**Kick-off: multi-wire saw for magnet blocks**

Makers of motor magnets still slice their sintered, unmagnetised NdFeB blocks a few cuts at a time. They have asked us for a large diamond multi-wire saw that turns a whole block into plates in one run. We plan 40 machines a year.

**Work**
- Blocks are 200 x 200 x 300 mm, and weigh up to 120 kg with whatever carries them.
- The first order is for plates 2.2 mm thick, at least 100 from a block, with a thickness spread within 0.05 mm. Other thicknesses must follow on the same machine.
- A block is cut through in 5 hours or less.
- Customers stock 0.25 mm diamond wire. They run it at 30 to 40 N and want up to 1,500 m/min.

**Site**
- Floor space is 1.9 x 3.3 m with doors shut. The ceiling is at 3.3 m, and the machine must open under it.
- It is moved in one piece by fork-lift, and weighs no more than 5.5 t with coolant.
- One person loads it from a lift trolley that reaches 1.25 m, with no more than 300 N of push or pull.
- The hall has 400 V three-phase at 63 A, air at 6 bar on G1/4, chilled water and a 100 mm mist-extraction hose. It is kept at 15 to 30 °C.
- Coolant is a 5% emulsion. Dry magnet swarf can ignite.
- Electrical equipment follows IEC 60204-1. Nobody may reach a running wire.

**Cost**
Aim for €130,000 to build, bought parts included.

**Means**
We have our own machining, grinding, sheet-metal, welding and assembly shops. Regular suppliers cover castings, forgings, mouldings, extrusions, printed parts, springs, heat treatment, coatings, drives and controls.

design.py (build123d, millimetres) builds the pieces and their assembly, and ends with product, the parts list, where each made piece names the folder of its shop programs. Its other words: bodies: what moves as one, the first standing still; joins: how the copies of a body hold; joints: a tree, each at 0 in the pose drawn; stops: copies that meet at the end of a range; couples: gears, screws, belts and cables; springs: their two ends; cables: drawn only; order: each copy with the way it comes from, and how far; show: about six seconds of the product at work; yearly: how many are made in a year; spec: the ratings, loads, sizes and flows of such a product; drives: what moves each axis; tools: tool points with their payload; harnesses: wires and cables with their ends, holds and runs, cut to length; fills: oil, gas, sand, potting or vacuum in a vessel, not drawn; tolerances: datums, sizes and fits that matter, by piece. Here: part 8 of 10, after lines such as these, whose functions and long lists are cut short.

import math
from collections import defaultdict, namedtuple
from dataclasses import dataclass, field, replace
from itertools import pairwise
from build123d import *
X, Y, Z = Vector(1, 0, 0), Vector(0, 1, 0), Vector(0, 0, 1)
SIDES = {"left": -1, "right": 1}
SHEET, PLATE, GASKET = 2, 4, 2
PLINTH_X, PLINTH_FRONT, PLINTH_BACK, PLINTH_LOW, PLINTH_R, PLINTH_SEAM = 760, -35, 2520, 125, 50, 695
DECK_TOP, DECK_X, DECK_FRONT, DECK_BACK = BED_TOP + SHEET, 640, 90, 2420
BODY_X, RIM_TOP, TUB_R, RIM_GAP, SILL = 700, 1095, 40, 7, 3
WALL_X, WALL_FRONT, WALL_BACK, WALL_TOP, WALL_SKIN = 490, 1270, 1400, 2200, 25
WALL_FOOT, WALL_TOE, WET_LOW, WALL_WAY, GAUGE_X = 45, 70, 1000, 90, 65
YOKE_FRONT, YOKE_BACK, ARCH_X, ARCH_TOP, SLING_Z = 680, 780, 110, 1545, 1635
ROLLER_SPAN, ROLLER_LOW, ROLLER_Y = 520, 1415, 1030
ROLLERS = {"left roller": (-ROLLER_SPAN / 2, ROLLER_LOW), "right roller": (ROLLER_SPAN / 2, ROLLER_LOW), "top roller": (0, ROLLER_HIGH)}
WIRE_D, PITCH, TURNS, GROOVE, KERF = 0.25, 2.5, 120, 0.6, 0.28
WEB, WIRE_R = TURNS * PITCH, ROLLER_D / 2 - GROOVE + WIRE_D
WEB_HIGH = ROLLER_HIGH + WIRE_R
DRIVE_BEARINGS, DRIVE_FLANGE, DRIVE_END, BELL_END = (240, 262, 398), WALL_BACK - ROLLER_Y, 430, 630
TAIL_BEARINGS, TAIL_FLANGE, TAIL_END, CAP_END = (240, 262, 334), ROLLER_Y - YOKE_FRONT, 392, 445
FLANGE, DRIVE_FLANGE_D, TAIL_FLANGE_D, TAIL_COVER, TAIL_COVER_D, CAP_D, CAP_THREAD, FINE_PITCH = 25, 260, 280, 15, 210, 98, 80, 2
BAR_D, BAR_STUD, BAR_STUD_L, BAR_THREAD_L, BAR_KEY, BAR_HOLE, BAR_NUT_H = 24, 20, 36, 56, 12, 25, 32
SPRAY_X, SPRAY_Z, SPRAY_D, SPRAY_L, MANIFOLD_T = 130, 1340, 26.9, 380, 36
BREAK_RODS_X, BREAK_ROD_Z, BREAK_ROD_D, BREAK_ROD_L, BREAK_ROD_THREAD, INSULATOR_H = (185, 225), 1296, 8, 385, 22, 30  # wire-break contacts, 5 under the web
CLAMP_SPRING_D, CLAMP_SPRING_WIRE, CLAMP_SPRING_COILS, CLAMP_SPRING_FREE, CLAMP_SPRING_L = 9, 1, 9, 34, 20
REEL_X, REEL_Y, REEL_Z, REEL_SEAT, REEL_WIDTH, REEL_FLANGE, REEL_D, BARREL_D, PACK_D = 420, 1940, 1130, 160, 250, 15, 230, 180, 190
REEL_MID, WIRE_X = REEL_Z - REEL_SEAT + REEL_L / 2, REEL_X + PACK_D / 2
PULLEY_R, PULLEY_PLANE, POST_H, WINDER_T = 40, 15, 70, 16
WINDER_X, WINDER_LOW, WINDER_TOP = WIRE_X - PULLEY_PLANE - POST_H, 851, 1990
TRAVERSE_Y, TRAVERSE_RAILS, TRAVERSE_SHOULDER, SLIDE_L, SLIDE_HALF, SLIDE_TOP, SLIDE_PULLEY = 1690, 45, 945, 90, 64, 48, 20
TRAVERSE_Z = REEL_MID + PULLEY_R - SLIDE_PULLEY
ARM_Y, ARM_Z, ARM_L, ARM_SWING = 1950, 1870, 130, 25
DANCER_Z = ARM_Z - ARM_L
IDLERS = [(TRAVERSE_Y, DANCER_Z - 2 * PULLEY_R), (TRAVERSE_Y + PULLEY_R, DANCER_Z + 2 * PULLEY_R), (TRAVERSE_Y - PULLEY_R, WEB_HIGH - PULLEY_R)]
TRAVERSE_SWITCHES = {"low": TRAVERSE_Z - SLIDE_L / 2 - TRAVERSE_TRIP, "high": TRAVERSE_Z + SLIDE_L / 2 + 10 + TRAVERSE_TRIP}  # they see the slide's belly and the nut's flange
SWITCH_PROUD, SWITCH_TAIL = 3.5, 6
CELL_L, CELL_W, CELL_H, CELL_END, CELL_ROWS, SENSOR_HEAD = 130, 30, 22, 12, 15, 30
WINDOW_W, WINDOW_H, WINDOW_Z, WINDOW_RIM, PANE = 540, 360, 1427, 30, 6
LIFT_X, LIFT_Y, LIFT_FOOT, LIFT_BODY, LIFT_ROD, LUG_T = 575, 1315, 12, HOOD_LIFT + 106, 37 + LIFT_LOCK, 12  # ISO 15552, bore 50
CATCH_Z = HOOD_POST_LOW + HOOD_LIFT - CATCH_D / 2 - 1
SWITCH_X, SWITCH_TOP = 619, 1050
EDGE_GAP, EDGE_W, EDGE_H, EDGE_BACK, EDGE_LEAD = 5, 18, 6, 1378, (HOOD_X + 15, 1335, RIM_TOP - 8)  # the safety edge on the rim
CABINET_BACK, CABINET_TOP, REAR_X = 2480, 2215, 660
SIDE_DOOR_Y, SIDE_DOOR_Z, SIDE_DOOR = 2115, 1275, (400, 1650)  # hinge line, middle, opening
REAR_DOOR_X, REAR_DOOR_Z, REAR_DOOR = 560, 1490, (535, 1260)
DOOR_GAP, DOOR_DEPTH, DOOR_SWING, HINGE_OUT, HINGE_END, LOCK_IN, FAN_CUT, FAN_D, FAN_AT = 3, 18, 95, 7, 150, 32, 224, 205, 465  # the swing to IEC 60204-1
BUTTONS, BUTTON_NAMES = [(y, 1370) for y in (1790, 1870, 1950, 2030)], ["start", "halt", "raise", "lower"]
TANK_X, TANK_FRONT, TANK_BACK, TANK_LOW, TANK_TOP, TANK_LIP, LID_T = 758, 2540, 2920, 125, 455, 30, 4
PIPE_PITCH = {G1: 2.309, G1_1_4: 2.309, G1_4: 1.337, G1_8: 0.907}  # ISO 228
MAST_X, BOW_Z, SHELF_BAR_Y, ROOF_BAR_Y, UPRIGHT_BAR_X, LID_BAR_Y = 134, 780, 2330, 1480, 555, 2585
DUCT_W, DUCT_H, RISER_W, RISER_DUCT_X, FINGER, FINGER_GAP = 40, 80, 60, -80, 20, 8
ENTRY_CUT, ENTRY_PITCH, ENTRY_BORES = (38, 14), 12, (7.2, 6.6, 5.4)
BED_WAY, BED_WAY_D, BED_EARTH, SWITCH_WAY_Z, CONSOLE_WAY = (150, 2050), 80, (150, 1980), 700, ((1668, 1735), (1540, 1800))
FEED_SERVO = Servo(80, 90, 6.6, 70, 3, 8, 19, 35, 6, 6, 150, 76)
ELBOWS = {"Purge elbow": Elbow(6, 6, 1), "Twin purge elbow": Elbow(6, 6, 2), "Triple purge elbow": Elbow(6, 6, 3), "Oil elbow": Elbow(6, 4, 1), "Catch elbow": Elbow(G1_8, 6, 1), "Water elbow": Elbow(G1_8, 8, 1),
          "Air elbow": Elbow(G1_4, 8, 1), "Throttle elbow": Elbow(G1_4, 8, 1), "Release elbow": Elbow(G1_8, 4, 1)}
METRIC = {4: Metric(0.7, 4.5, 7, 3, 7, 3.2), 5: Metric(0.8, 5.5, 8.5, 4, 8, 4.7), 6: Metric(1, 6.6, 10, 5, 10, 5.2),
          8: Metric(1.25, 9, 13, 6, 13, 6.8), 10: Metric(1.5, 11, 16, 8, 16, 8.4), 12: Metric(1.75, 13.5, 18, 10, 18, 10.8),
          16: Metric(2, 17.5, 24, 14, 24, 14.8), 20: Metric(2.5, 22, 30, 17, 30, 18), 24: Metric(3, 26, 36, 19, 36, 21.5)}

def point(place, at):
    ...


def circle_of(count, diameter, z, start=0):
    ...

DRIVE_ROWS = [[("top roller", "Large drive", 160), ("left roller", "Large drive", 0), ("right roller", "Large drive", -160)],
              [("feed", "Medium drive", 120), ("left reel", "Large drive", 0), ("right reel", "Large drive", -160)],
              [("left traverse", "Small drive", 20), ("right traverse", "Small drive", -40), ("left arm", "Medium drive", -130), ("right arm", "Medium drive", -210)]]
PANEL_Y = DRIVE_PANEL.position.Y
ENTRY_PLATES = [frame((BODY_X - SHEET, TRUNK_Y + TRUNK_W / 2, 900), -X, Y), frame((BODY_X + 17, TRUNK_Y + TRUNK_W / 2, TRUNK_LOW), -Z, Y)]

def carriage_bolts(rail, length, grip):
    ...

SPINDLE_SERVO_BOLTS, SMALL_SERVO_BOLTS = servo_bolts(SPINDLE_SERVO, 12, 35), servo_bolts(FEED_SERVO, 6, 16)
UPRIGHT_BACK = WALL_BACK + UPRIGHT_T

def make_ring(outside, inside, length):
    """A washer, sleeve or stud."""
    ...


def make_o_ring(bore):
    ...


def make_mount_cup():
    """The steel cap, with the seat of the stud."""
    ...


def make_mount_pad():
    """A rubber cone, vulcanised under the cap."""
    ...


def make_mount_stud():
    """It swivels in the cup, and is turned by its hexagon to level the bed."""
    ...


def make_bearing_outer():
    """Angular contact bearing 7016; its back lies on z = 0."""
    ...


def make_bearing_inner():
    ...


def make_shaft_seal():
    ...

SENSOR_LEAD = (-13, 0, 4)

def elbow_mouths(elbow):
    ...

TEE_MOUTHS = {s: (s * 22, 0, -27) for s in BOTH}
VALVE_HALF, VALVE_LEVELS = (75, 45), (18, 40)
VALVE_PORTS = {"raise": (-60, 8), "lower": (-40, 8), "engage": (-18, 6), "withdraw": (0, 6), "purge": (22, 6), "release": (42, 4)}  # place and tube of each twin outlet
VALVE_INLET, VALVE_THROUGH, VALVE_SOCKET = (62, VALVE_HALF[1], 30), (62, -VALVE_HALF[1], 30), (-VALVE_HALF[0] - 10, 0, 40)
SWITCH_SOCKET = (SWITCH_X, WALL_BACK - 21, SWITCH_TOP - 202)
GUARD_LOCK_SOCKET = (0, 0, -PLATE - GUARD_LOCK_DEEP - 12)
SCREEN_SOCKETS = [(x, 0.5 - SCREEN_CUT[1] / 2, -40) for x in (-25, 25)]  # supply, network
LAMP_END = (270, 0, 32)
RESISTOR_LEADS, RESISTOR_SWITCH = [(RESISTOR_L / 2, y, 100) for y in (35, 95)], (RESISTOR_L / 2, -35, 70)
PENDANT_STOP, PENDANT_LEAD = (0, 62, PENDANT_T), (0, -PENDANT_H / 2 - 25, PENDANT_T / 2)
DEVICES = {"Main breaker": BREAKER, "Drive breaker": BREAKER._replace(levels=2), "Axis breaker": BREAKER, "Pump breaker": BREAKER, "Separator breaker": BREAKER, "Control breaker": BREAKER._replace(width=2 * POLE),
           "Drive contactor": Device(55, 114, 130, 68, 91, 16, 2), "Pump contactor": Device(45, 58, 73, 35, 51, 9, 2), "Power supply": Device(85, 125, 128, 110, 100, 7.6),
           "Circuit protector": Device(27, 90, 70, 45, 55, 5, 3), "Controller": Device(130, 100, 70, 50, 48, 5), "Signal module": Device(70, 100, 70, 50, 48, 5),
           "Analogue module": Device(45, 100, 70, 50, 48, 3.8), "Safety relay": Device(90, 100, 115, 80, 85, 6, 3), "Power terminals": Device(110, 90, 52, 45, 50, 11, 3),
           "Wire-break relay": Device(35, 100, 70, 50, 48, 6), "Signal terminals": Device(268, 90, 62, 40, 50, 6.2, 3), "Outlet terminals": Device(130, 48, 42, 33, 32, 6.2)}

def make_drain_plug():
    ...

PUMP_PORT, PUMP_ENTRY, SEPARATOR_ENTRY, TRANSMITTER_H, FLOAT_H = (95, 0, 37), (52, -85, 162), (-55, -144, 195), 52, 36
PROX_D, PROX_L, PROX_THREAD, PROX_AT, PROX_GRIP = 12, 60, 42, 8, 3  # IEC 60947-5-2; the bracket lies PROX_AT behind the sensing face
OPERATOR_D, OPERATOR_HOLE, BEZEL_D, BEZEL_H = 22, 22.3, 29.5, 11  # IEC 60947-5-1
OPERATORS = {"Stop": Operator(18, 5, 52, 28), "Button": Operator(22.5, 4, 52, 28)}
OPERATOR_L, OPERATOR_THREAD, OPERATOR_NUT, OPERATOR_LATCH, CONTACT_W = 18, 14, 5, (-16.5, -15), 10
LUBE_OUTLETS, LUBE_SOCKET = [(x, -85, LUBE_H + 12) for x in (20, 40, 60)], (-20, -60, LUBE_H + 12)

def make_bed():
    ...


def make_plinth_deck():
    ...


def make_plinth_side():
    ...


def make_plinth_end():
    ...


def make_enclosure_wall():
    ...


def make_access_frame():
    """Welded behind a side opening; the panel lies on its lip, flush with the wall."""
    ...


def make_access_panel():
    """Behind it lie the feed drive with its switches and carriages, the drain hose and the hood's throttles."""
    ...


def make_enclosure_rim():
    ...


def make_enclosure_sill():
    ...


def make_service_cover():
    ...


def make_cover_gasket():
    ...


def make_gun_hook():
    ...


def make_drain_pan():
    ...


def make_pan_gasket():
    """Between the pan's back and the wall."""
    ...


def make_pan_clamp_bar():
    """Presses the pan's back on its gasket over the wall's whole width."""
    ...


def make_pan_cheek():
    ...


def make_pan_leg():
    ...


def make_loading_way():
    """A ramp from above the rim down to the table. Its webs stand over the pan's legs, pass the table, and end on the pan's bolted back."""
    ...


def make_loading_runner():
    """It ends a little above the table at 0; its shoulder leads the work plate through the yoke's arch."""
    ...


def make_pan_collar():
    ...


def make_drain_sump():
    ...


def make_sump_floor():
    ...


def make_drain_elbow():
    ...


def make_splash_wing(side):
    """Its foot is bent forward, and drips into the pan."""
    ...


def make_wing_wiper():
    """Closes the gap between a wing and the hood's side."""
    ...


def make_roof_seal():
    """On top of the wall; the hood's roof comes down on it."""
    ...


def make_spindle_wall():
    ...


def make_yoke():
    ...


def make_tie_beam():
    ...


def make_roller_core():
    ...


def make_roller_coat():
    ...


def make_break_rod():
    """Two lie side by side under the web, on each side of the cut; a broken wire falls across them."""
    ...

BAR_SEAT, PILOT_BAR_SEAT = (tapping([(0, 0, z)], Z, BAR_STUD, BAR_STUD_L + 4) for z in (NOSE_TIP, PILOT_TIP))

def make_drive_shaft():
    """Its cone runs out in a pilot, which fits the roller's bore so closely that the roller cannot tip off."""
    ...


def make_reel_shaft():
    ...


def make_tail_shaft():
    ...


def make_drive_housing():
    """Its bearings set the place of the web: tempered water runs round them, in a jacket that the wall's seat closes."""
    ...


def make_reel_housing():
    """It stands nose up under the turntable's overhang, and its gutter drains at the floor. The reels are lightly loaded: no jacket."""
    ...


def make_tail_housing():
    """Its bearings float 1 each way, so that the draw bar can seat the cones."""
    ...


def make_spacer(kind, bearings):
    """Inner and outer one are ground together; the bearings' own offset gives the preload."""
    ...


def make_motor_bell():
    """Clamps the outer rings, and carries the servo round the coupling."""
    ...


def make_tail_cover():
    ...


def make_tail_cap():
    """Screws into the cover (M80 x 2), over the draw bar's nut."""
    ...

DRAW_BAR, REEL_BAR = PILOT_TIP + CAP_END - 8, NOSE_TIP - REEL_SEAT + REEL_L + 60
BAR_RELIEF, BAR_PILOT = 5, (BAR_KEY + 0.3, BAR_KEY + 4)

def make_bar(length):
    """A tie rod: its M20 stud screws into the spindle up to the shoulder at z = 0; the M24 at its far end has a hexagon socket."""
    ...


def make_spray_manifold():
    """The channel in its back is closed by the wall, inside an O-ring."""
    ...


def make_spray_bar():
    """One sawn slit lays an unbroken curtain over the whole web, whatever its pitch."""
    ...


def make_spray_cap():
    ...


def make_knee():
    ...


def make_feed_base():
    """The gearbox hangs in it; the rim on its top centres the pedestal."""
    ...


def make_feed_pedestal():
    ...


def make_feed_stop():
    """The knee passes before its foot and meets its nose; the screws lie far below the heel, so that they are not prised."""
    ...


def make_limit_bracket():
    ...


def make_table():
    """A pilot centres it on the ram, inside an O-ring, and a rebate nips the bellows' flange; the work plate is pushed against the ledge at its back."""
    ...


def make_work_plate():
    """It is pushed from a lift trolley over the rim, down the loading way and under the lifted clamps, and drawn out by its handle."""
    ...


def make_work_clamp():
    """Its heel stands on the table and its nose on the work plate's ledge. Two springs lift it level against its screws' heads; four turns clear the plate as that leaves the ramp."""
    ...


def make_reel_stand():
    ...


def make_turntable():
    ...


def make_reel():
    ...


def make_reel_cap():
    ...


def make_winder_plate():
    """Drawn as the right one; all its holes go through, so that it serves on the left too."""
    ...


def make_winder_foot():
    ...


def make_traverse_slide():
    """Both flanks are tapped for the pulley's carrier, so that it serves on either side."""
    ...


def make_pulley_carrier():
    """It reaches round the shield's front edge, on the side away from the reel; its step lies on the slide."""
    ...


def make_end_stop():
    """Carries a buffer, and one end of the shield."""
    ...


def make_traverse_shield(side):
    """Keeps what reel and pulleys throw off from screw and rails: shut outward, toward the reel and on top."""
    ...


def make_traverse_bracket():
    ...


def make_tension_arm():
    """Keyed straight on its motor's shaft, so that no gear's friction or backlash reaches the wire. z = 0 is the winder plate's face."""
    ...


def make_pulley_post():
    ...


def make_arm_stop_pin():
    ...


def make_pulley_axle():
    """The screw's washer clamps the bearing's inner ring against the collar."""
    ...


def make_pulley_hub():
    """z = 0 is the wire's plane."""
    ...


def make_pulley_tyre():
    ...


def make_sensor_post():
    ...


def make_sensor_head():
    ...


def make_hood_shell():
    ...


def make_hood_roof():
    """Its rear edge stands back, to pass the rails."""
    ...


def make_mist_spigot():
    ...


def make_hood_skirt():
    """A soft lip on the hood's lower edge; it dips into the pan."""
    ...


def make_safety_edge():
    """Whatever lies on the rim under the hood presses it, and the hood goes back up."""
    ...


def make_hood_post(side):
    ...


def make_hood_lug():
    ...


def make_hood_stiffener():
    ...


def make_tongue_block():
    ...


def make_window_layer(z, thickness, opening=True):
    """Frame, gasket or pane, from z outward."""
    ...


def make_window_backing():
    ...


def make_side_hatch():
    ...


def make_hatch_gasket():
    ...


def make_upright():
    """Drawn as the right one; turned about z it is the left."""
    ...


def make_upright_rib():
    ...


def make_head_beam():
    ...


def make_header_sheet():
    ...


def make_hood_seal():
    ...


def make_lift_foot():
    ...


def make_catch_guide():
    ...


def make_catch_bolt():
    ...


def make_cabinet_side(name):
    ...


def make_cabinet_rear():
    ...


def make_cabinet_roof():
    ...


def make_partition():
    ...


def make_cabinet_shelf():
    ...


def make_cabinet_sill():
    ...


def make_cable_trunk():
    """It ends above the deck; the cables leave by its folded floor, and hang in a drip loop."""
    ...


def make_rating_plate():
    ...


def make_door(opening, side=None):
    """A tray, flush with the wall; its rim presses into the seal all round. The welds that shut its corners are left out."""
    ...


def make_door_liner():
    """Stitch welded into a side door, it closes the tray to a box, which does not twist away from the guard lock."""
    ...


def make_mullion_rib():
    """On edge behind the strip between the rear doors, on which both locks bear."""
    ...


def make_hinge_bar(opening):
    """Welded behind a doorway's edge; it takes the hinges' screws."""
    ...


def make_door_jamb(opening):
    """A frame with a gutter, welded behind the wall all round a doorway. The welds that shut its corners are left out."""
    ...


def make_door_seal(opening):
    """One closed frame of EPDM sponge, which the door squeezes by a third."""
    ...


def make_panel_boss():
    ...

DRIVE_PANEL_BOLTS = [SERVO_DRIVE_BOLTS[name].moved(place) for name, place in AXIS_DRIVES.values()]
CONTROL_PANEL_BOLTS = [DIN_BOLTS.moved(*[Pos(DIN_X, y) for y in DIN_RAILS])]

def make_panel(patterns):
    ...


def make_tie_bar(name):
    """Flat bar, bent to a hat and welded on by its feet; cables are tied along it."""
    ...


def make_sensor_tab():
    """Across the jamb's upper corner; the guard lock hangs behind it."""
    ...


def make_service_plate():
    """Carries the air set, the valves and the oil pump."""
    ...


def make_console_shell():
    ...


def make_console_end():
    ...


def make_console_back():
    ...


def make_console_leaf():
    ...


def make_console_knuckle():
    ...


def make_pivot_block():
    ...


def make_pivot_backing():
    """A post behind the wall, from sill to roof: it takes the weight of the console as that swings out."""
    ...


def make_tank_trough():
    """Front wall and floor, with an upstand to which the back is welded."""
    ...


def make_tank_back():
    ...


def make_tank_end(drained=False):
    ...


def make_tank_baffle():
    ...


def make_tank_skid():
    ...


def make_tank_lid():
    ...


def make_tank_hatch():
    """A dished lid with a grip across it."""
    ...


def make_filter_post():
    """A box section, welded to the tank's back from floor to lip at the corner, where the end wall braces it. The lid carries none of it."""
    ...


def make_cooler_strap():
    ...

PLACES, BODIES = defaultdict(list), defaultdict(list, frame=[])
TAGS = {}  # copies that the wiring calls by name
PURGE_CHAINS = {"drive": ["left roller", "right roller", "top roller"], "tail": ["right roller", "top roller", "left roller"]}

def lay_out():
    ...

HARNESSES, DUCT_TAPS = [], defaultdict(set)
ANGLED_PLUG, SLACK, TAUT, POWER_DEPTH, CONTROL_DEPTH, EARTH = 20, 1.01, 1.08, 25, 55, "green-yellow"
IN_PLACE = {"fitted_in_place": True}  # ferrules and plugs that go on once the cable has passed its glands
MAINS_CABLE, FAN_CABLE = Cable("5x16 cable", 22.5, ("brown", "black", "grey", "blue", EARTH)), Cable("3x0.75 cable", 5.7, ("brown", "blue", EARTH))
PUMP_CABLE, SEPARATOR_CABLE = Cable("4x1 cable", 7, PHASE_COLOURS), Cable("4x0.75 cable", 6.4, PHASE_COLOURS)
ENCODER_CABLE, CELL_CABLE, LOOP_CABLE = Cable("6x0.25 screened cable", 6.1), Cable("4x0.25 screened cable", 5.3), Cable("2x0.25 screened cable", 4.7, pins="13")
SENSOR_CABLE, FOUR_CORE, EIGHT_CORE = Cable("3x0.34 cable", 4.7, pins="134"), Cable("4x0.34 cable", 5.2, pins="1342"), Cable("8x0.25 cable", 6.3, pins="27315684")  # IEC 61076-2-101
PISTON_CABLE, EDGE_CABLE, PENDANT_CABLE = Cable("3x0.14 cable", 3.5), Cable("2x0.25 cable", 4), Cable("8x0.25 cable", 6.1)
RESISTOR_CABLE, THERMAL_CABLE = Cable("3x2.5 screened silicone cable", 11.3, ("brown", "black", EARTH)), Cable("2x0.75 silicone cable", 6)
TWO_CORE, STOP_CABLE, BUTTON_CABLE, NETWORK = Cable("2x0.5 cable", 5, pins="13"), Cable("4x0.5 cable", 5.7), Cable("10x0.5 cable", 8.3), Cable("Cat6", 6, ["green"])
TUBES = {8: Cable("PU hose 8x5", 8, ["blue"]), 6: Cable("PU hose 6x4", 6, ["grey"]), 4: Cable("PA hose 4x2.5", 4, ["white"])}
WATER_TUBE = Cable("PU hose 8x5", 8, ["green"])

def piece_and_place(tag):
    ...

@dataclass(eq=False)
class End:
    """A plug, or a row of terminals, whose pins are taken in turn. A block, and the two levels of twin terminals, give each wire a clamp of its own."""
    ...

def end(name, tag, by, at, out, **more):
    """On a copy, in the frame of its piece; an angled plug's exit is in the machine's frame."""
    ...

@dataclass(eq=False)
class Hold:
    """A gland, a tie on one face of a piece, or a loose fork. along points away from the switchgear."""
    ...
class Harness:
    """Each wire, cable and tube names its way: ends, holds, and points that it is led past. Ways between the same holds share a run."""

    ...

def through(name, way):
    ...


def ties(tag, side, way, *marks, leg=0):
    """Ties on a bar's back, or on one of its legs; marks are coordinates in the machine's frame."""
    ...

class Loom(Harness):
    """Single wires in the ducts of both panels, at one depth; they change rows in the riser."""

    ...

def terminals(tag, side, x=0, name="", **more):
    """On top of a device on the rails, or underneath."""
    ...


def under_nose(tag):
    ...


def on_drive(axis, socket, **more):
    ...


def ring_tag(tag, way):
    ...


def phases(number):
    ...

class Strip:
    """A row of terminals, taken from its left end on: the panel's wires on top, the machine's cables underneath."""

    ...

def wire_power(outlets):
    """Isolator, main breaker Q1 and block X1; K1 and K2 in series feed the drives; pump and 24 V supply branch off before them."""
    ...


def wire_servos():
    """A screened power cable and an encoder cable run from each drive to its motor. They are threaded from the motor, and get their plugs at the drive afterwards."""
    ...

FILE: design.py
def wire_signals(outlets):
    """F1 splits 24 V into 24V1 for the controller, 24V2 for sensors and console, 24V3 for outputs, and 24V4 for drives and brakes."""
    loom, strip = Loom("Control loom", CONTROL_DEPTH, "dark blue"), Strip("X2")
    channels, inputs, positions, safety = (terminals(tag, 1, clamps="block" * (tag in ("F1", "A4"))) for tag in ("F1", "A1", "A2", "A4"))
    lamps, outputs, analogue, guards = (terminals(tag, -1) for tag in ("A1", "A2", "A3", "A4"))
    coils = {tag: end(f"{tag} coil", tag, "ferrule", under_nose(tag), -Y, pitch=9) for tag in ("K1", "K2", "K3")}
    loom.link(["24V", "0V"], 4, 14, terminals("G1", -1), terminals("F1", -1))
    loom.link(["24V1", "0V"], 0.75, 1.5, channels, inputs, positions, terminals("A3", 1), safety)
    loom.link(["24V3", "0V"], 0.75, 3, channels, lamps, outputs, guards)
    for row in DRIVE_ROWS:
        controls = [on_drive(axis, "control") for axis, _, _ in row]
        loom.link(["24V4", "0V"], 1.5, 2.5, channels, *controls)
        loom.link(["torque off 1", "torque off 2"], 0.5, 0.1, safety, *controls)  # on an emergency stop or a fault; an open guard only calls for standstill, over the bus
    for tag, coil in coils.items():
        loom.link([f"{tag} on", "0V"], 0.75, 0.4, safety, coil)
    bus = [end(f"{tag} safety bus", tag, "RJ45", (x, 0, DEVICES[piece_and_place(tag)[0]].depth), Z) for tag, x in (("A1", 45), ("A4", 0))]
    Harness("Safety bus").cable(NETWORK, [bus[0], tuple((bus[0].at + bus[1].at) / 2 + Y * 100), bus[1]])
    for net, first, last in (("check 1", safety, coils["K1"]), ("check 2", coils["K1"], coils["K2"]), ("check 3", coils["K2"], safety), ("reset", lamps, safety), ("safe", safety, inputs)):
        loom.link([net], 0.5, 0.1, first, last)

    def field_cable(harness, cable, way, amps, supply, *groups):
        """The supply comes over the terminals' bridges; each group of signals is wired on to its module."""
        nets = [*supply, *[net for _, signals in groups for net in signals]]
        if supply == ["0V"]:  # it takes the blue core
            nets[:2] = nets[1], nets[0]
        inner, outer = strip.take(way[-1].name, len(nets))
        for net in nets:
            inner.pin(net)
        for module, signals in groups:
            loom.link(signals, 0.5, amps, module, inner)
        harness.cable(cable, [outer, *way], nets, amps)
        return inner

    def sensor(name, tag, **more):
        return end(name, tag, "M12 4", (0, 0, 3 - PROX_L), -Z, **more)

    def contacts(name, kind, number):
        return end(name, f"{kind} contacts-{number}", "screw", (0, 0, -OPERATORS[kind].depth), -Z, pitch=CONTACT_W, levels=2, rise=OPERATORS[kind].terminals)

    both = ["24V2", "0V"]
    service, out = Harness("Service plate cables"), [*ties("shelf bar", Z, -X, -560), through("service", -X)]
    valves = end("valves", "Valve terminal-1", "M12 8", VALVE_SOCKET, -X, exit=-Z)
    first = field_cable(service, EIGHT_CORE, [*out, (-BODY_X - 68, 2432, 895), valves], 0.2, both,
                        (guards, ["valve raise", "valve lower", "valve withdraw", "air pressure"]), (outputs, ["valve engage", "valve purge"]))
    loom.link(both, 0.75, 1.5, channels, first)
    field_cable(service, SENSOR_CABLE, [*out, (-BODY_X - 75, 2400, 850), end("oil pump", "Lube pump-1", "M12 4", LUBE_SOCKET, Z)], 1.2, ["0V"], (outputs, ["oil pump"]), (inputs, ["oil level"]))

    signals = Harness("Signal cables")
    trunk = [(-300, 2290, 925), *ties("shelf bar", Z, X, -160), through("signal", -Y)]
    mast = [*trunk, *ties("left mast", X, Z, 1100, 1400, 1680, 1920)]
    spine = [*mast, *ties("roof spine", -Z, -Y, 1900, 1640)]
    across = {s: [*spine, *ties("roof bar", -Z, X * s, *marks)] for s, marks in ((-1, (-260, -480)), (1, (0, 200, 440)))}
    front = [*trunk, (60, 2000, 840), *ties("bow", Z, -Y, 1880, 1640, leg=1)]
    leftward = [(70, 1480, BOW_Z + 22), *ties("bow", -Y, -X, -40)]
    field_cable(signals, LOOP_CABLE, [*mast[:3], (-60, 1950, 1290), (GAUGE_X, 1650, SPRAY_Z), end("coolant pressure", "Pressure transmitter-1", "M12 4", (0, 0, TRANSMITTER_H), Z)], 0.02, ["24V2"], (analogue, ["coolant pressure"]))
    limits = [*front, (300, 1450, 720), through("limit", -Y)]
    for k, (name, s) in enumerate(SIDES.items()):
        cell, limit = end(f"{name} load cell", f"Load cell-{k + 1}", "lead", (0, 0, CELL_H / 2), -X), ("table low", "table high")[k]
        bridge = end(f"A3 bridge {k + 1}", "A3", "ferrule", under_nose("A3") + X * -s * 10, -Y, pitch=3.8, more=IN_PLACE)  # the screened lead passes no terminal
        lead = [bridge, (bridge.at.X, PANEL_Y + DUCT_H + 6, 1220), (-370, 2255, 930), *ties("shelf bridge", Y if s > 0 else Z, X, -270), through(f"{name} lead", -Y), (s * 110 - 30, 2065, 900), *ties(f"{name} mast", -X, Z, 1130, 1440, 1720, 1950),
                *ties("roof spine", X * s, -Y, 1860 - s * 20, 1680), *(ties("roof bar", Y, X, 100) if s > 0 else []), (s * 265, 1430, 1970), through(f"{name} cell", -Y), *[(-270, 1010, 1915)] * (s < 0), cell]
        Harness(f"{name.capitalize()} load cell lead").cable(CELL_CABLE, lead, [f"{name} {net}" for net in ("EX+", "EX-", "SIG+", "SIG-")], 0.02)
        lock = end(f"{name} door", f"Guard lock-{k + 1}", "M12 8", GUARD_LOCK_SOCKET, -Z, exit=-Y)
        field_cable(signals, EIGHT_CORE, [*across[s], lock], 0.35, both, (guards, [f"{name} door {n}" for n in (11, 12, 21, 22, "unlock")]), (positions, [f"{name} door shut"]))
        field_cable(signals, SENSOR_CABLE, [*limits, (300, 1200, 700 + s * 50), sensor(limit, f"Limit switch-{k + 1}", exit=Z * -s, more={"after": f"Limit switch-{k + 1}", **IN_PLACE})], 0.05, both, (inputs, [limit]))
    upright = [*front, (450, 1520, 730), (SWITCH_X, UPRIGHT_BACK + 10, SWITCH_WAY_Z), (SWITCH_X, WALL_BACK - 35, SWITCH_WAY_Z + 30)]
    switch = end("hood switch", "Hood switch-1", "M12 8", SWITCH_SOCKET, -Z, more={"after": "Hood switch-1"})
    field_cable(signals, EIGHT_CORE, [*upright, switch], 0.35, both, (guards, [f"hood {n}" for n in (11, 12, 21, 22, "unlock")]), (inputs, ["hood shut"]))
    field_cable(signals, EDGE_CABLE, [*upright, (*EDGE_LEAD[:2], 850), end("safety edge", "Safety edge-1", "lead", EDGE_LEAD, -Z)], 0.02, [], (guards, ["edge 1", "edge 2"]))
    hot = end("resistor switch", "Braking resistor-1", "ferrule", RESISTOR_SWITCH, X, more=IN_PLACE)
    field_cable(signals, THERMAL_CABLE, [*mast, (-50, 2060, 2070), through("resistor switch", Z), (45, 2150, CABINET_TOP + 85), (35, 2225, CABINET_TOP + 75), hot], 0.05, [], (guards, ["resistor hot 1", "resistor hot 2"]))
    outside, pendant = through("pendant", -X), end("pendant", "Pendant-1", "ferrule", PENDANT_LEAD, -Y, more=IN_PLACE)
    loop = [(-BODY_X - 60, outside.at.Y, 1680), (-BODY_X - 45, outside.at.Y, 1150), (-BODY_X - 30, outside.at.Y - 5, 600), (-BODY_X - 28, (outside.at.Y + pendant.at.Y) / 2, 520), (pendant.at.X, pendant.at.Y + 5, 600), (pendant.at.X, pendant.at.Y, 1000)]
    field_cable(signals, PENDANT_CABLE, [*across[-1], (-590, 1540, 2050), (-610, 1630, 1840), outside, *loop, pendant], 0.05, ["24V2"],
                (guards, ["pendant stop 1", "pendant stop 2", "enable 1", "enable 2", "set-up"]), (positions, ["jog on", "jog back"]))
    pistons = {"hood up": [*upright, (SWITCH_X + 4, LIFT_Y - 34, 850), (LIFT_X + 10, LIFT_Y - 38, 1000)]}
    for name, s in SIDES.items():
        pistons[f"{name} catch engaged"] = [*front, *leftward * (s < 0), (s * 490, 1480, BOW_Z + 45), *ties(f"{name} upright bar", X * -s, Z, 1050, 1350, 1650), (s * 528, UPRIGHT_BACK + 75, CATCH_Z - 55)]
    for name, way in pistons.items():
        field_cable(signals, PISTON_CABLE, [*way, end(name, name, "lead", SENSOR_LEAD, -X)], 0.02, both, (positions, [name]))
    field_cable(signals, TWO_CORE, [*across[1][:-1], (375, 1410, 2100), through("lamp", -Y), (370, 1215, 2100), end("work lamp", "Work lamp-1", "M12 4", LAMP_END, X, more=IN_PLACE)], 0.7, ["0V"], (outputs, ["work lamp"]))
    field_cable(signals, FOUR_CORE, [*across[1], (535, 1450, 2150), through("beacon", Z), end("beacon", "Beacon base-1", "spring", (0, 0, -18), -Z, more=IN_PLACE)], 0.15, ["0V"], (outputs, [f"beacon {colour}" for colour in ("red", "amber", "green")]))

    console = [*across[1], (600, 1600, 2050), (600, 1680, 1860), through("console", X), (780, 1692, 1700), *ties("console bridge", Y, -Z, 1480)]
    signals.slack[console[-1]] = 20  # for its swing
    supply, network = (end(f"touch panel {name}", "Touch panel-1", by, at, -Y) for (name, by), at in zip((("supply", "pluggable 5.08 2"), ("network", "RJ45")), SCREEN_SOCKETS))
    under = [(775, 1745, 1415), (790, 1850, 1440)]
    field_cable(signals, TWO_CORE, [*console, *under, supply], 0.5, both)
    signals.cable(NETWORK, [end("controller network", "A1", "RJ45", under_nose("A1") + X * 45, -Y), (-290, PANEL_Y + DUCT_H + 6, 1220), *console, *under, network])
    stop = contacts("emergency stop", "Stop", 1)
    field_cable(signals, STOP_CABLE, [*console, (750, 1720, 1425), (745, 1775, 1455), stop], 0.05, [], (guards, [f"stop {n}" for n in (11, 12, 21, 22)]))
    jacket = End("buttons", "", "strip", Vector(770, 1694, 1410), Z, more={"body": "console"})
    field_cable(signals, BUTTON_CABLE, [*console, jacket], 0.05, both, (inputs, BUTTON_NAMES), (lamps, [f"{name} lamp" for name in BUTTON_NAMES]))
    way, source = [jacket, (745, 1694, BUTTONS[0][1])], None
    for k, (name, at) in enumerate(zip(BUTTON_NAMES, BUTTONS)):
        button = contacts(f"{name} button", "Button", k + 1)
        way.append(Hold(Vector(745, *at), Y))
        for net in ("24V2", name, f"{name} lamp", "0V"):
            signals.wires([source, *way[-2:], button] if source and net in both else [*way, button], [net], 0.5, 0.05, "dark blue")
        source = button

    coolant, shelf = Harness("Coolant unit cables", taut=True), ties("shelf bar", Y, X, 40, 290, 540)
    motors = [(PUMP_CABLE, "pump", 1.8, end("coolant pump", "Coolant pump-1", "ferrule", PUMP_ENTRY, X, more=IN_PLACE)), (SEPARATOR_CABLE, "separator", 0.1, end("separator", "Magnetic separator-1", "ferrule", SEPARATOR_ENTRY, Z, more=IN_PLACE))]
    tails = [[(714, 2540, 520), (708, 2555, 580)], [(690, 2545, 505), (620, 2560, 505), (550, 2578, 500), (485, 2585, 497), *ties("lid bar", Z, -X, 420, -60), (-150, 2590, 660), (-260, 2600, 740)], [(690, 2532, 500), (620, 2545, 495), (560, 2562, 492), (505, 2572, 490), *ties("lid bar", -Y, -X, 450), (330, 2590, 560), (350, 2625, 610)]]
    for k, tail in enumerate(tails):
        upper, lower = (Hold(point(plate, ((1 - k) * ENTRY_PITCH, 0, 0)), way, f"Entry plate-{n + 1}") for n, (plate, way) in enumerate(zip(ENTRY_PLATES, (X, -Z))))
        tail[:0] = [(-110, 2290, 960), *shelf, upper, (BODY_X + 27, upper.at.Y, upper.at.Z - 35), (BODY_X + 22, upper.at.Y, 700), lower,
                    (lower.at.X + 8 * k, lower.at.Y + 10, DECK_TOP + 45), (lower.at.X + 8 * k, PLINTH_BACK - 25, DECK_TOP + 25), (lower.at.X + 8 * k, TANK_FRONT - 12, TANK_TOP + 10)]
    outlet_phases = {"pump": phases(9), "separator": phases(6)}
    for (cable, name, amps, motor), tail in zip(motors, tails):
        coolant.cable(cable, [outlets[name], *tail, motor], [*outlet_phases[name], "PE"], amps)
    float_switch = end("float switch", "Float switch-1", "M12 4", (0, 0, FLOAT_H), Z, more=IN_PLACE)
    field_cable(coolant, FOUR_CORE, [*tails[2], float_switch], 0.05, both, (inputs, ["coolant level"]), (analogue, ["coolant temperature"]))
    relay, probes = terminals("A5", 1), terminals("A5", -1)
    loom.link(["24V1", "0V"], 0.75, 0.1, channels, relay)
    loom.link(["web whole"], 0.5, 0.05, relay, inputs)
    for name, s in SIDES.items():
        fork = Hold(Vector(s * 335, TRAVERSE_Y, 895), Z)
        for limit, way in zip(TRAVERSE_SWITCHES, ([], [(s * 350, TRAVERSE_Y - 20, 980), *ties(f"{name} winder bridge", X * -s, Z, TRAVERSE_Z), (s * 355, TRAVERSE_Y, 1270)])):
            tag = f"{name} traverse {limit}"
            field_cable(signals, PISTON_CABLE, [*front[:-1], *[(30, 1790, BOW_Z + 75)] * (s < 0), (s * 200 + 30, 1740, BOW_Z + 70), fork, *way, end(tag, tag, "lead", (0, 0, -PROX_THREAD - SWITCH_TAIL), -Z)], 0.02, both, (positions, [tag]))
        gland, nets = through(f"{name} break", -Y), [f"{name} break {k}" for k in (1, 2)]
        cores = End(f"{name} break cores", "", "strip", gland.at + (0, -35, 95), -Z)
        field_cable(signals, TWO_CORE, [*front, *leftward * (s < 0), (s * 170, 1450, 950), (gland.at.X, 1350, 1110), gland, cores], 0.02, [], (probes, nets))
        for net in nets:
            face = point(piece_and_place(net)[1], (0, 0, INSULATOR_H))
            signals.wires([cores, tuple(face - (0, 2, 35)), End(net, TAGS[net], "ring M8", face, -Z, -Y, more=IN_PLACE)], [net], 0.5, 0.02, "dark blue")
    loom.lay()


def wire_fans(outlets):
    """Each cable comes up along the hinge; the door is earthed by its third core."""
    for k, (name, s) in enumerate(SIDES.items()):
        harness, door = Harness(f"{name.capitalize()} fan cable"), f"rear {name} door"
        bridge, = ties(f"{door} bridge", -Y, Z, 1080)
        jacket = End("fan cores", "", "strip", bridge.at + (0, -10, 90), -Z, more={"body": door})
        fan, earth = end("fan", f"Filter fan-{k + 1}", "screw", (0, FAN_D / 2, -45), Y, pitch=8), ring_tag(door, -Z)
        harness.cable(FAN_CABLE, [outlets[f"{name} fan"], *ties("shelf bar", -Y, X * s, *((-440,) if s < 0 else (100, 440))), (s * 510, 2380, 920), bridge, jacket], ["10L", "10N", "PE"], 0.2)
        harness.slack[bridge] = 50  # for the door's swing
        harness.wires([jacket, tuple(jacket.at + Z * 30), tuple(fan.at + Z * 72), fan], ["10L", "10N"], 0.75, 0.2, "brown")
        harness.wires([jacket, tuple(jacket.at + Z * 20), tuple(earth.at - (0, 2, 35)), earth], ["PE"], 0.75, 0)


def mouth(tag, k=0):
    """A tube that no hand reaches later is pushed into its elbow on the bench."""
    piece = piece_and_place(tag)[0]
    return end(f"{tag} {k + 1}", tag, "fitting", elbow_mouths(ELBOWS[piece])[k], X, more={"after": TAGS[tag]} if piece in ("Throttle elbow", "Release elbow") or tag in ("feed oil", "left wipe", "right wipe") else {})


def union(name, tag):
    return end(name, tag, "fitting", (0, 0, -16), -Z)


def lay_water():
    """The chiller's water passes the jackets of the right, top and left roller in turn."""
    tubes, trunk = Harness("Spindle water tubes"), [through("water", -Y), *ties("bow", -X, -Y, 1960, 1700, leg=1)]
    for name, side, leads in (("supply", "right", [(130, 1600, 900), (210, 1540, 1210)]), ("return", "left", [(70, 1630, 900), (-120, 1630, 1080), (-270, 1540, 1230)])):
        tubes.cable(WATER_TUBE, [union(f"water {name}", f"water {name}"), *trunk, *leads, mouth(f"{side} roller low water")])
    Harness("Water to top roller").cable(WATER_TUBE, [mouth("right roller high water"), (240, 1520, 1610), (20, 1520, 1700), mouth("top roller low water")])
    Harness("Water to left roller").cable(WATER_TUBE, [mouth("top roller high water"), (-30, 1520, 2010), (-160, 1540, 1880), (-215, 1520, 1630), mouth("left roller high water")])

def lay_tubes():
    """Air and oil go in one bundle from the service plate, under the shelf and along the bow."""
    def outlet(name, k):
        return end(f"{name} outlet {k + 1}", "Valve terminal-1", "fitting", (VALVE_PORTS[name][0], -VALVE_HALF[1], VALVE_LEVELS[k]), -Y)

    def tee(k, s):
        return end(f"coupler {k + 1}", f"Coupler tee-{k + 1}", "fitting", TEE_MOUTHS[s], X * s, more={"after": "Coupler tee-1"})

    Harness("Air supply").cable(TUBES[8], [mouth("air outlet"), end("valve inlet", "Valve terminal-1", "fitting", VALVE_INLET, Y)])
    tubes = Harness("Air and oil tubes")
    trunk = [Hold(Vector(-BODY_X - 85, 2365, BOW_Z + 35), Vector(-0.4, 0.7, -0.6)), (-BODY_X - 85, 2425, BOW_Z + 3), through("outer air", X),
             (-300, 2400, BOW_Z - 10), through("inner air", -Y), *ties("bow", Z, -Y, 1900, 1660, leg=-1)]
    sides = {-1: [*trunk, (-300, 1520, BOW_Z + 30)], 1: [*trunk, (-85, 1540, BOW_Z + 30), *ties("bow", Z, X, 40), (300, 1510, BOW_Z + 20)]}
    oil = [end(f"oil outlet {k + 1}", "Lube pump-1", "fitting", at, Z) for k, at in enumerate(LUBE_OUTLETS)]
    for k, (name, s) in enumerate(SIDES.items()):
        lift = [*sides[s], (s * 480, 1490, BOW_Z + 5), through(f"{name} lift", -Y)]
        upright = [*sides[s], (s * 510, 1475, BOW_Z + 55), *ties(f"{name} upright bar", Y, Z, 1000, 1520)]
        for port, leads in (("raise", [(s * 520, LIFT_Y - 10, BOW_Z - 50), (s * LIFT_X, LIFT_Y - 55, 600), (s * 622, LIFT_Y - 25, 500)]), ("lower", [(s * 522, LIFT_Y + 10, BOW_Z + 80)])):
            tubes.cable(TUBES[8], [outlet(port, k), *lift, *leads, mouth(f"{name} {port}")])
        release = mouth(f"{name} release")
        tubes.cable(TUBES[4], [outlet("release", k), *lift, (s * 510, LIFT_Y + 30, BOW_Z + 60), (s * 515, release.at.Y, 1050), release])
        for port in ("engage", "withdraw"):
            tubes.cable(TUBES[6], [outlet(port, k), *upright, mouth(f"{name} {port}")])
        nut = mouth(f"{name} oil")
        tubes.cable(TUBES[4], [oil[k], *upright[:-1], (s * 535, 1490, 1220), nut])
        tubes.slack[nut] = 20
    tubes.cable(TUBES[4], [oil[2], *sides[1][:-1], (250, 1430, BOW_Z - 15), through("oil", -Y), (270, 1080, 760), (150, 985, 680), mouth("feed oil")])
    tubes.cable(TUBES[8], [end("air through", "Valve terminal-1", "fitting", VALVE_THROUGH, -Y), *lift, (522, 1270, BOW_Z + 10), *ties("pan bar", -Z, -Y, 1100, 900), *ties("enclosure bar", Z, -Y, 480), tee(1, 1)])
    Harness("Coupler tube").cable(TUBES[8], [tee(1, -1), tee(0, 1)])
    Harness("Gun tube").cable(TUBES[8], [tee(0, -1), (672, 65, 910), (630, 95, 810), union("gun union", "Hose union-1")])
    feeds = [[(-110, 1530, 1000), (-125, 1510, 1440)], [(-80, 1520, 1000), (-50, 1460, 1500), through("purge", -Y), (0, YOKE_BACK - 30, SLING_Z - 25), (70, YOKE_FRONT - 55, 1580)]]
    for k, ((kind, rollers), leads, loop) in enumerate(zip(PURGE_CHAINS.items(), feeds, ((0, 70, 20), (-45, -42, 0)))):
        tubes.cable(TUBES[6], [outlet("purge", k), *trunk, *leads, mouth(f"{rollers[0]} {kind} purge")])
        for first, last in pairwise(rollers):
            start, finish = mouth(f"{first} {kind} purge", 1), mouth(f"{last} {kind} purge")
            Harness(f"Purge tube to {last} {kind}").cable(TUBES[6], [start, *[tuple(start.at + (finish.at - start.at) * part + loop) for part in (0.2, 0.8)], finish])
    for k, (name, s) in enumerate(SIDES.items()):
        start, gland = mouth("top roller drive purge", k + 1), through(f"{name} wipe", -Y)
        leads = [(x, 1525, WINDER_TOP + 35) for x in (start.at.X + s * 90, gland.at.X - s * 90)]
        Harness(f"Tube to {name} air wipe").cable(TUBES[6], [start, *leads, gland, mouth(f"{name} wipe")])


def wire_up():
    outlets = {}
    wire_power(outlets)
    wire_servos()
    wire_signals(outlets)
    wire_fans(outlets)
    lay_tubes()
    lay_water()
    return [harness.entry() for harness in HARNESSES]


# ---------------------------------------------------------------- The product
IRON, DC01, S235, STAINLESS, C45, ALLOY_STEEL = "cast iron GJL-300", "steel DC01", "mild steel S235", "stainless steel 304", "steel C45", "alloy steel 42CrMo4"
ALUMINIUM, EPDM, NBR, PLATED_BRASS, INSULATOR = "aluminium 6061-T6", "rubber EPDM", "rubber NBR", "brass, nickel plated", "PA6-GF30 V0"
WHITE, GREY, BRUSHED, BLACKENED, ANODISED = "#e6e5e0 paint", "#a4aaa9 paint", "brushed stainless steel", "blackened steel", "anodised aluminium"
RUBBER, GROUND, ZINC, BRIGHT, LIGHT_GREY = "black rubber", "ground steel", "zinc steel", "stainless steel", "light grey plastic"
HARD_STAINLESS = "hardened stainless steel A286"  # clinch parts that are made for 304 sheet
SCREW_NORMS = {"Button": "ISO7380", "Socket": "ISO4762"}


def wire_lead(name, s):
    """The wire's way from a reel over its six pulleys to the top roller."""
    r, traverse, arm = PULLEY_R, f"{name} traverse", f"{name} arm"
    (y1, z1), (y2, z2), (y3, z3) = IDLERS
    entry = ROLLER_Y + s * WEB / 2
    run = [(traverse, REEL_Y, REEL_MID, -Y), (traverse, TRAVERSE_Y, REEL_MID, -Y), (traverse, TRAVERSE_Y - r, REEL_MID + r, Z), ("frame", y1 - r, z1, Z), ("frame", y1, z1 + r, Y),
           (arm, ARM_Y, DANCER_Z - r, Y), (arm, ARM_Y + r, DANCER_Z, Z), (arm, ARM_Y, DANCER_Z + r, -Y), ("frame", y2, z2 - r, -Y), ("frame", y2 - r, z2, Z),
           ("frame", y3 + r, z3, Z), ("frame", y3, z3 + r, -Y), ("frame", entry + r, WEB_HIGH, -Y)]
    through = [[body, [s * WIRE_X, y, z], list(way)] for body, y, z, way in run] + [["frame", [x, entry, WEB_HIGH], [-s, 0, 0]] for x in (s * (WIRE_X - r), 0)]
    return {"d": WIRE_D, "finish": "nickel", "through": through}


def wire_run(angle, lay, swing):
    """The rollers turn by angle, and the wire runs from the left reel to the right."""
    turns = {name: angle for name in ROLLERS}
    turns.update({f"pulley {k + 1}": round(way * angle * WIRE_R / PULLEY_R) for k, way in enumerate(2 * (1, -1, 1, 1, -1, 1))})
    for name, s in SIDES.items():
        turns.update({f"{name} reel": round(-angle * WIRE_R / (PACK_D / 2)), f"{name} traverse": s * lay, f"{name} arm": swing})
    return turns


def placed(name, piece):
    return [place * piece for place in PLACES[name]]


def made(folder, material, finish, **more):
    return {"folder": folder, "material": material, "finish": finish, **more}


def bought(name, material, finish, grams, **more):
    return {"bought": name, "material": material, "finish": finish, "grams": grams, **more}


def member(material, finish, grams, **more):
    return {"material": material, "finish": finish, "grams": grams, **more}


def unit(name, members):
    """The pieces of one bought unit."""
    return {piece: {"bought": name, **entry} for piece, entry in members.items()}


def standard(name, finish, **more):
    return {"bought": name, "finish": finish, **more}


def threads(male, size, pitch, starts, way, length):
    return [{"male": male, "d": size, "pitch": pitch, "from": list(Vector(start)), "to": list(Vector(start) + way * length)} for start in starts]


def ports(size, starts, way, length):
    return threads(False, size, PIPE_PITCH.get(size) or METRIC[size].pitch, starts, way, length)


def shank(size, length, pitch=0):
    """An outside thread from the piece's origin downward."""
    return threads(True, size, pitch or PIPE_PITCH.get(size) or METRIC[size].pitch, [(0, 0, 0)], -Z, length)


def tapped(drilling):
    return threads(False, drilling.size, drilling.pitch, drilling.starts, drilling.way, drilling.depth)


def motor_flange(length):
    return ports(SMALL_SERVO_BOLTS.size, circle_of(4, FEED_SERVO.circle, -length, 45), Z, 12)


def carriage_threads(rail):
    return ports(rail.tap, carriage_bolts(rail, 0, 0).seats, -Z, rail.deep)


def journal_thread(screw):
    return axial(True, screw.journal, screw.lock_pitch, -screw.journal_l, screw.lock_l)


def tapped_for(bolts):
    return threads(False, bolts.size, METRIC[bolts.size].pitch, bolts.along(bolts.grip), bolts.way, bolts.length - bolts.grip + 1)


def axial(male, size, pitch, start, length):
    return threads(male, size, pitch, [(0, 0, start)], Z, length)


def spanned(male, size, zs):
    return axial(male, size, FINE_PITCH, zs[0], zs[1] - zs[0])


def bar_threads(length):
    return axial(True, BAR_STUD, BAR_SEAT.pitch, -BAR_STUD_L, BAR_STUD_L - BAR_RELIEF) + axial(True, BAR_D, METRIC[BAR_D].pitch, length - BAR_THREAD_L, BAR_THREAD_L)


OPERATOR_THREADS = {"body": axial(True, OPERATOR_D, 1.5, -SHEET, SHEET - OPERATOR_THREAD), "nut": axial(False, OPERATOR_D, 1.5, -SHEET, -OPERATOR_NUT)}
ORDER = lay_out()
WIRING = wire_up()

if __name__ == "__main__":
    assembly = Compound(children=[
        *placed("Bed", make_bed()),  # Bed
        *placed("Plinth deck", make_plinth_deck()),  # Plinth deck
        *placed("Plinth side", make_plinth_side()),  # Plinth side
        *placed("Plinth end", make_plinth_end()),  # Plinth end
        *placed("Enclosure wall", make_enclosure_wall()),  # Enclosure wall
        *placed("Enclosure rim", make_enclosure_rim()),  # Enclosure rim
        *placed("Service cover", make_service_cover()),  # Service cover
        *placed("Access frame", make_access_frame()),  # Access frame
        *placed("Access panel", make_access_panel()),  # Access panel
        *placed("Enclosure sill", make_enclosure_sill()),  # Enclosure sill
        *placed("Cover gasket", make_cover_gasket()),  # Cover gasket
        *placed("Hatch gasket", make_hatch_gasket()),  # Hatch gasket
        *placed("Door seal", make_door_seal(SIDE_DOOR)),  # Door seal
        *placed("Rear door seal", make_door_seal(REAR_DOOR)),  # Rear door seal
        *placed("Gun hook", make_gun_hook()),  # Gun hook
        *placed("Drain pan", make_drain_pan()),  # Drain pan
        *placed("Pan gasket", make_pan_gasket()),  # Pan gasket
        *placed("Pan cheek", make_pan_cheek()),  # Pan cheek
        *placed("Pan leg", make_pan_leg()),  # Pan leg
        *placed("Pan collar", make_pan_collar()),  # Pan collar
        *placed("Drain sump", make_drain_sump()),  # Drain sump
        *placed("Sump floor", make_sump_floor()),  # Sump floor
        *placed("Drain elbow", make_drain_elbow()),  # Drain elbow
        *placed("Splash wing", make_splash_wing(1)),  # Splash wing
        *placed("Splash wing left", make_splash_wing(-1)),  # Splash wing left
        *placed("Wing wiper", make_wing_wiper()),  # Wing wiper
        *placed("Roof seal", make_roof_seal()),  # Roof seal
        *placed("Pan clamp bar", make_pan_clamp_bar()),  # Pan clamp bar
        *placed("Loading way", make_loading_way()),  # Loading way
        *placed("Loading runner", make_loading_runner()),  # Loading runner
        *placed("Spray manifold", make_spray_manifold()),  # Spray manifold
        *placed("Spray bar", make_spray_bar()),  # Spray bar
        *placed("Spray cap", make_spray_cap()),  # Spray cap
        *placed("Break rod", make_break_rod()),  # Break rod
        *placed("Spindle wall", make_spindle_wall()),  # Spindle wall
        *placed("Yoke", make_yoke()),  # Yoke
        *placed("Tie beam", make_tie_beam()),  # Tie beam
        *placed("Roller core", make_roller_core()),  # Roller core
        *placed("Roller coat", make_roller_coat()),  # Roller coat
        *placed("Drive shaft", make_drive_shaft()),  # Drive shaft
        *placed("Reel shaft", make_reel_shaft()),  # Reel shaft
        *placed("Tail shaft", make_tail_shaft()),  # Tail shaft
        *placed("Drive housing", make_drive_housing()),  # Drive housing
        *placed("Reel housing", make_reel_housing()),  # Reel housing
        *placed("Tail housing", make_tail_housing()),  # Tail housing
        *placed("Drive inner spacer", make_spacer("inner", DRIVE_BEARINGS)),  # Drive inner spacer
        *placed("Drive outer spacer", make_spacer("outer", DRIVE_BEARINGS)),  # Drive outer spacer
        *placed("Tail inner spacer", make_spacer("inner", TAIL_BEARINGS)),  # Tail inner spacer
        *placed("Tail outer spacer", make_spacer("outer", TAIL_BEARINGS)),  # Tail outer spacer
        *placed("Motor bell", make_motor_bell()),  # Motor bell
        *placed("Tail cover", make_tail_cover()),  # Tail cover
        *placed("Tail cap", make_tail_cap()),  # Tail cap
        *placed("Draw bar", make_bar(DRAW_BAR)),  # Draw bar
        *placed("Reel bar", make_bar(REEL_BAR)),  # Reel bar
        *placed("Knee", make_knee()),  # Knee
        *placed("Feed base", make_feed_base()),  # Feed base
        *placed("Feed pedestal", make_feed_pedestal()),  # Feed pedestal
        *placed("Feed stop", make_feed_stop()),  # Feed stop
        *placed("Turntable", make_turntable()),  # Turntable
        *placed("Reel cap", make_reel_cap()),  # Reel cap
        *placed("Reel", make_reel()),  # Reel
        *placed("Limit bracket", make_limit_bracket()),  # Limit bracket
        *placed("Table", make_table()),  # Table
        *placed("Work plate", make_work_plate()),  # Work plate
        *placed("Work clamp", make_work_clamp()),  # Work clamp
        *placed("Clamp spring", make_ring(CLAMP_SPRING_D, CLAMP_SPRING_D - 2 * CLAMP_SPRING_WIRE, CLAMP_SPRING_L)),  # Clamp spring
        *placed("Reel stand", make_reel_stand()),  # Reel stand
        *placed("Winder plate", make_winder_plate()),  # Winder plate
        *placed("Winder foot", make_winder_foot()),  # Winder foot
        *placed("Upright", make_upright()),  # Upright
        *placed("Upright rib", make_upright_rib()),  # Upright rib
        *placed("Head beam", make_head_beam()),  # Head beam
        *placed("Lift foot", make_lift_foot()),  # Lift foot
        *placed("Traverse slide", make_traverse_slide()),  # Traverse slide
        *placed("Pulley carrier", make_pulley_carrier()),  # Pulley carrier
        *placed("End stop", make_end_stop()),  # End stop
        *placed("Traverse shield left", make_traverse_shield(-1)),  # Traverse shield left
        *placed("Traverse shield right", make_traverse_shield(1)),  # Traverse shield right
        *placed("Traverse bracket", make_traverse_bracket()),  # Traverse bracket
        *placed("Tension arm", make_tension_arm()),  # Tension arm
        *placed("Pulley hub", make_pulley_hub()),  # Pulley hub
        *placed("Sensor post", make_sensor_post()),  # Sensor post
        *placed("Sensor head", make_sensor_head()),  # Sensor head
        *placed("Pulley post", make_pulley_post()),  # Pulley post
        *placed("Arm stop pin", make_arm_stop_pin()),  # Arm stop pin
        *placed("Pulley axle", make_pulley_axle()),  # Pulley axle
        *placed("Pulley tyre", make_pulley_tyre()),  # Pulley tyre
        *placed("Hood shell", make_hood_shell()),  # Hood shell
        *placed("Hood roof", make_hood_roof()),  # Hood roof
        *placed("Mist spigot", make_mist_spigot()),  # Mist spigot
        *placed("Hood skirt", make_hood_skirt()),  # Hood skirt
        *placed("Safety edge", make_safety_edge()),  # Safety edge
        *placed("Hood lug", make_hood_lug()),  # Hood lug
        *placed("Hood stiffener", make_hood_stiffener()),  # Hood stiffener
        *placed("Tongue block", make_tongue_block()),  # Tongue block
        *placed("Side hatch", make_side_hatch()),  # Side hatch
        *placed("Hood post left", make_hood_post(-1)),  # Hood post left
        *placed("Hood post right", make_hood_post(1)),  # Hood post right
        *placed("Window frame", make_window_layer(0, SHEET)),  # Window frame
        *placed("Window gasket", make_window_layer(-SHEET - GASKET, GASKET)),  # Window gasket
        *placed("Window pane", make_window_layer(-SHEET - GASKET - PANE, PANE, opening=False)),  # Window pane
        *placed("Window backing", make_window_backing()),  # Window backing
        *placed("Header sheet", make_header_sheet()),  # Header sheet
        *placed("Hood seal", make_hood_seal()),  # Hood seal
        *placed("Catch guide", make_catch_guide()),  # Catch guide
        *placed("Catch bolt", make_catch_bolt()),  # Catch bolt
        *placed("Cabinet side left", make_cabinet_side("left")),  # Cabinet side left
        *placed("Cabinet side right", make_cabinet_side("right")),  # Cabinet side right
        *placed("Cabinet rear", make_cabinet_rear()),  # Cabinet rear
        *placed("Cabinet roof", make_cabinet_roof()),  # Cabinet roof
        *placed("Partition", make_partition()),  # Partition
        *placed("Cabinet shelf", make_cabinet_shelf()),  # Cabinet shelf
        *placed("Mullion rib", make_mullion_rib()),  # Mullion rib
        *placed("Side hinge bar", make_hinge_bar(SIDE_DOOR)),  # Side hinge bar
        *placed("Rear hinge bar", make_hinge_bar(REAR_DOOR)),  # Rear hinge bar
        *placed("Door jamb", make_door_jamb(SIDE_DOOR)),  # Door jamb
        *placed("Door liner", make_door_liner()),  # Door liner
        *placed("Rear door jamb", make_door_jamb(REAR_DOOR)),  # Rear door jamb
        *placed("Console shell", make_console_shell()),  # Console shell
        *placed("Console end", make_console_end()),  # Console end
        *placed("Console back", make_console_back()),  # Console back
        *placed("Cabinet sill", make_cabinet_sill()),  # Cabinet sill
        *placed("Panel boss", make_panel_boss()),  # Panel boss
        *placed("Service plate", make_service_plate()),  # Service plate
        *placed("Console leaf", make_console_leaf()),  # Console leaf
        *placed("Pivot block", make_pivot_block()),  # Pivot block
        *placed("Pivot backing", make_pivot_backing()),  # Pivot backing
        *placed("Cable trunk", make_cable_trunk()),  # Cable trunk
        *placed("Console knuckle", make_console_knuckle()),  # Console knuckle
        *placed("Rating plate", make_rating_plate()),  # Rating plate
        *placed("Side door", make_door(SIDE_DOOR, "right")),  # Side door
        *placed("Side door left", make_door(SIDE_DOOR, "left")),  # Side door left
        *placed("Rear door", make_door(REAR_DOOR)),  # Rear door
        *placed("Drive panel", make_panel(DRIVE_PANEL_BOLTS)),  # Drive panel
        *placed("Control panel", make_panel(CONTROL_PANEL_BOLTS)),  # Control panel
        *placed("Long tie bar", make_tie_bar("Long tie bar")),  # Long tie bar
        *placed("Short tie bar", make_tie_bar("Short tie bar")),  # Short tie bar
        *placed("Upright tie bar", make_tie_bar("Upright tie bar")),  # Upright tie bar
        *placed("Lid tie bar", make_tie_bar("Lid tie bar")),  # Lid tie bar
        *placed("Pan tie bar", make_tie_bar("Pan tie bar")),  # Pan tie bar
        *placed("Tie bridge", make_tie_bar("Tie bridge")),  # Tie bridge
        *placed("Drive tie bar", make_tie_bar("Drive tie bar")),  # Drive tie bar
        *placed("Cable mast", make_tie_bar("Cable mast")),  # Cable mast
        *placed("Cable bow", make_tie_bar("Cable bow")),  # Cable bow
        *placed("Sensor tab", make_sensor_tab()),  # Sensor tab
        *placed("Tank trough", make_tank_trough()),  # Tank trough
        *placed("Tank back", make_tank_back()),  # Tank back
        *placed("Tank end", make_tank_end()),  # Tank end
        *placed("Tank drain end", make_tank_end(drained=True)),  # Tank drain end
        *placed("Tank baffle", make_tank_baffle()),  # Tank baffle
        *placed("Tank skid", make_tank_skid()),  # Tank skid
        *placed("Tank lid", make_tank_lid()),  # Tank lid
        *placed("Tank hatch", make_tank_hatch()),  # Tank hatch
        *placed("Filter post", make_filter_post()),  # Filter post
        *placed("Cooler strap", make_cooler_strap()),  # Cooler strap
        *placed("Mount cup", make_mount_cup()),  # Mount cup
        *placed("Mount pad", make_mount_pad()),  # Mount pad
        *placed("Mount stud", make_mount_stud()),  # Mount stud
        *placed("Drain plug", make_drain_plug()),  # Drain plug
        *placed("Spindle bearing outer", make_bearing_outer()),  # Spindle bearing outer
        *placed("Spindle bearing inner", make_bearing_inner()),  # Spindle bearing inner
        *placed("Shaft seal", make_shaft_seal()),  # Shaft seal
        *placed("O-ring 185x3", make_o_ring(185)),  # O-ring 185x3
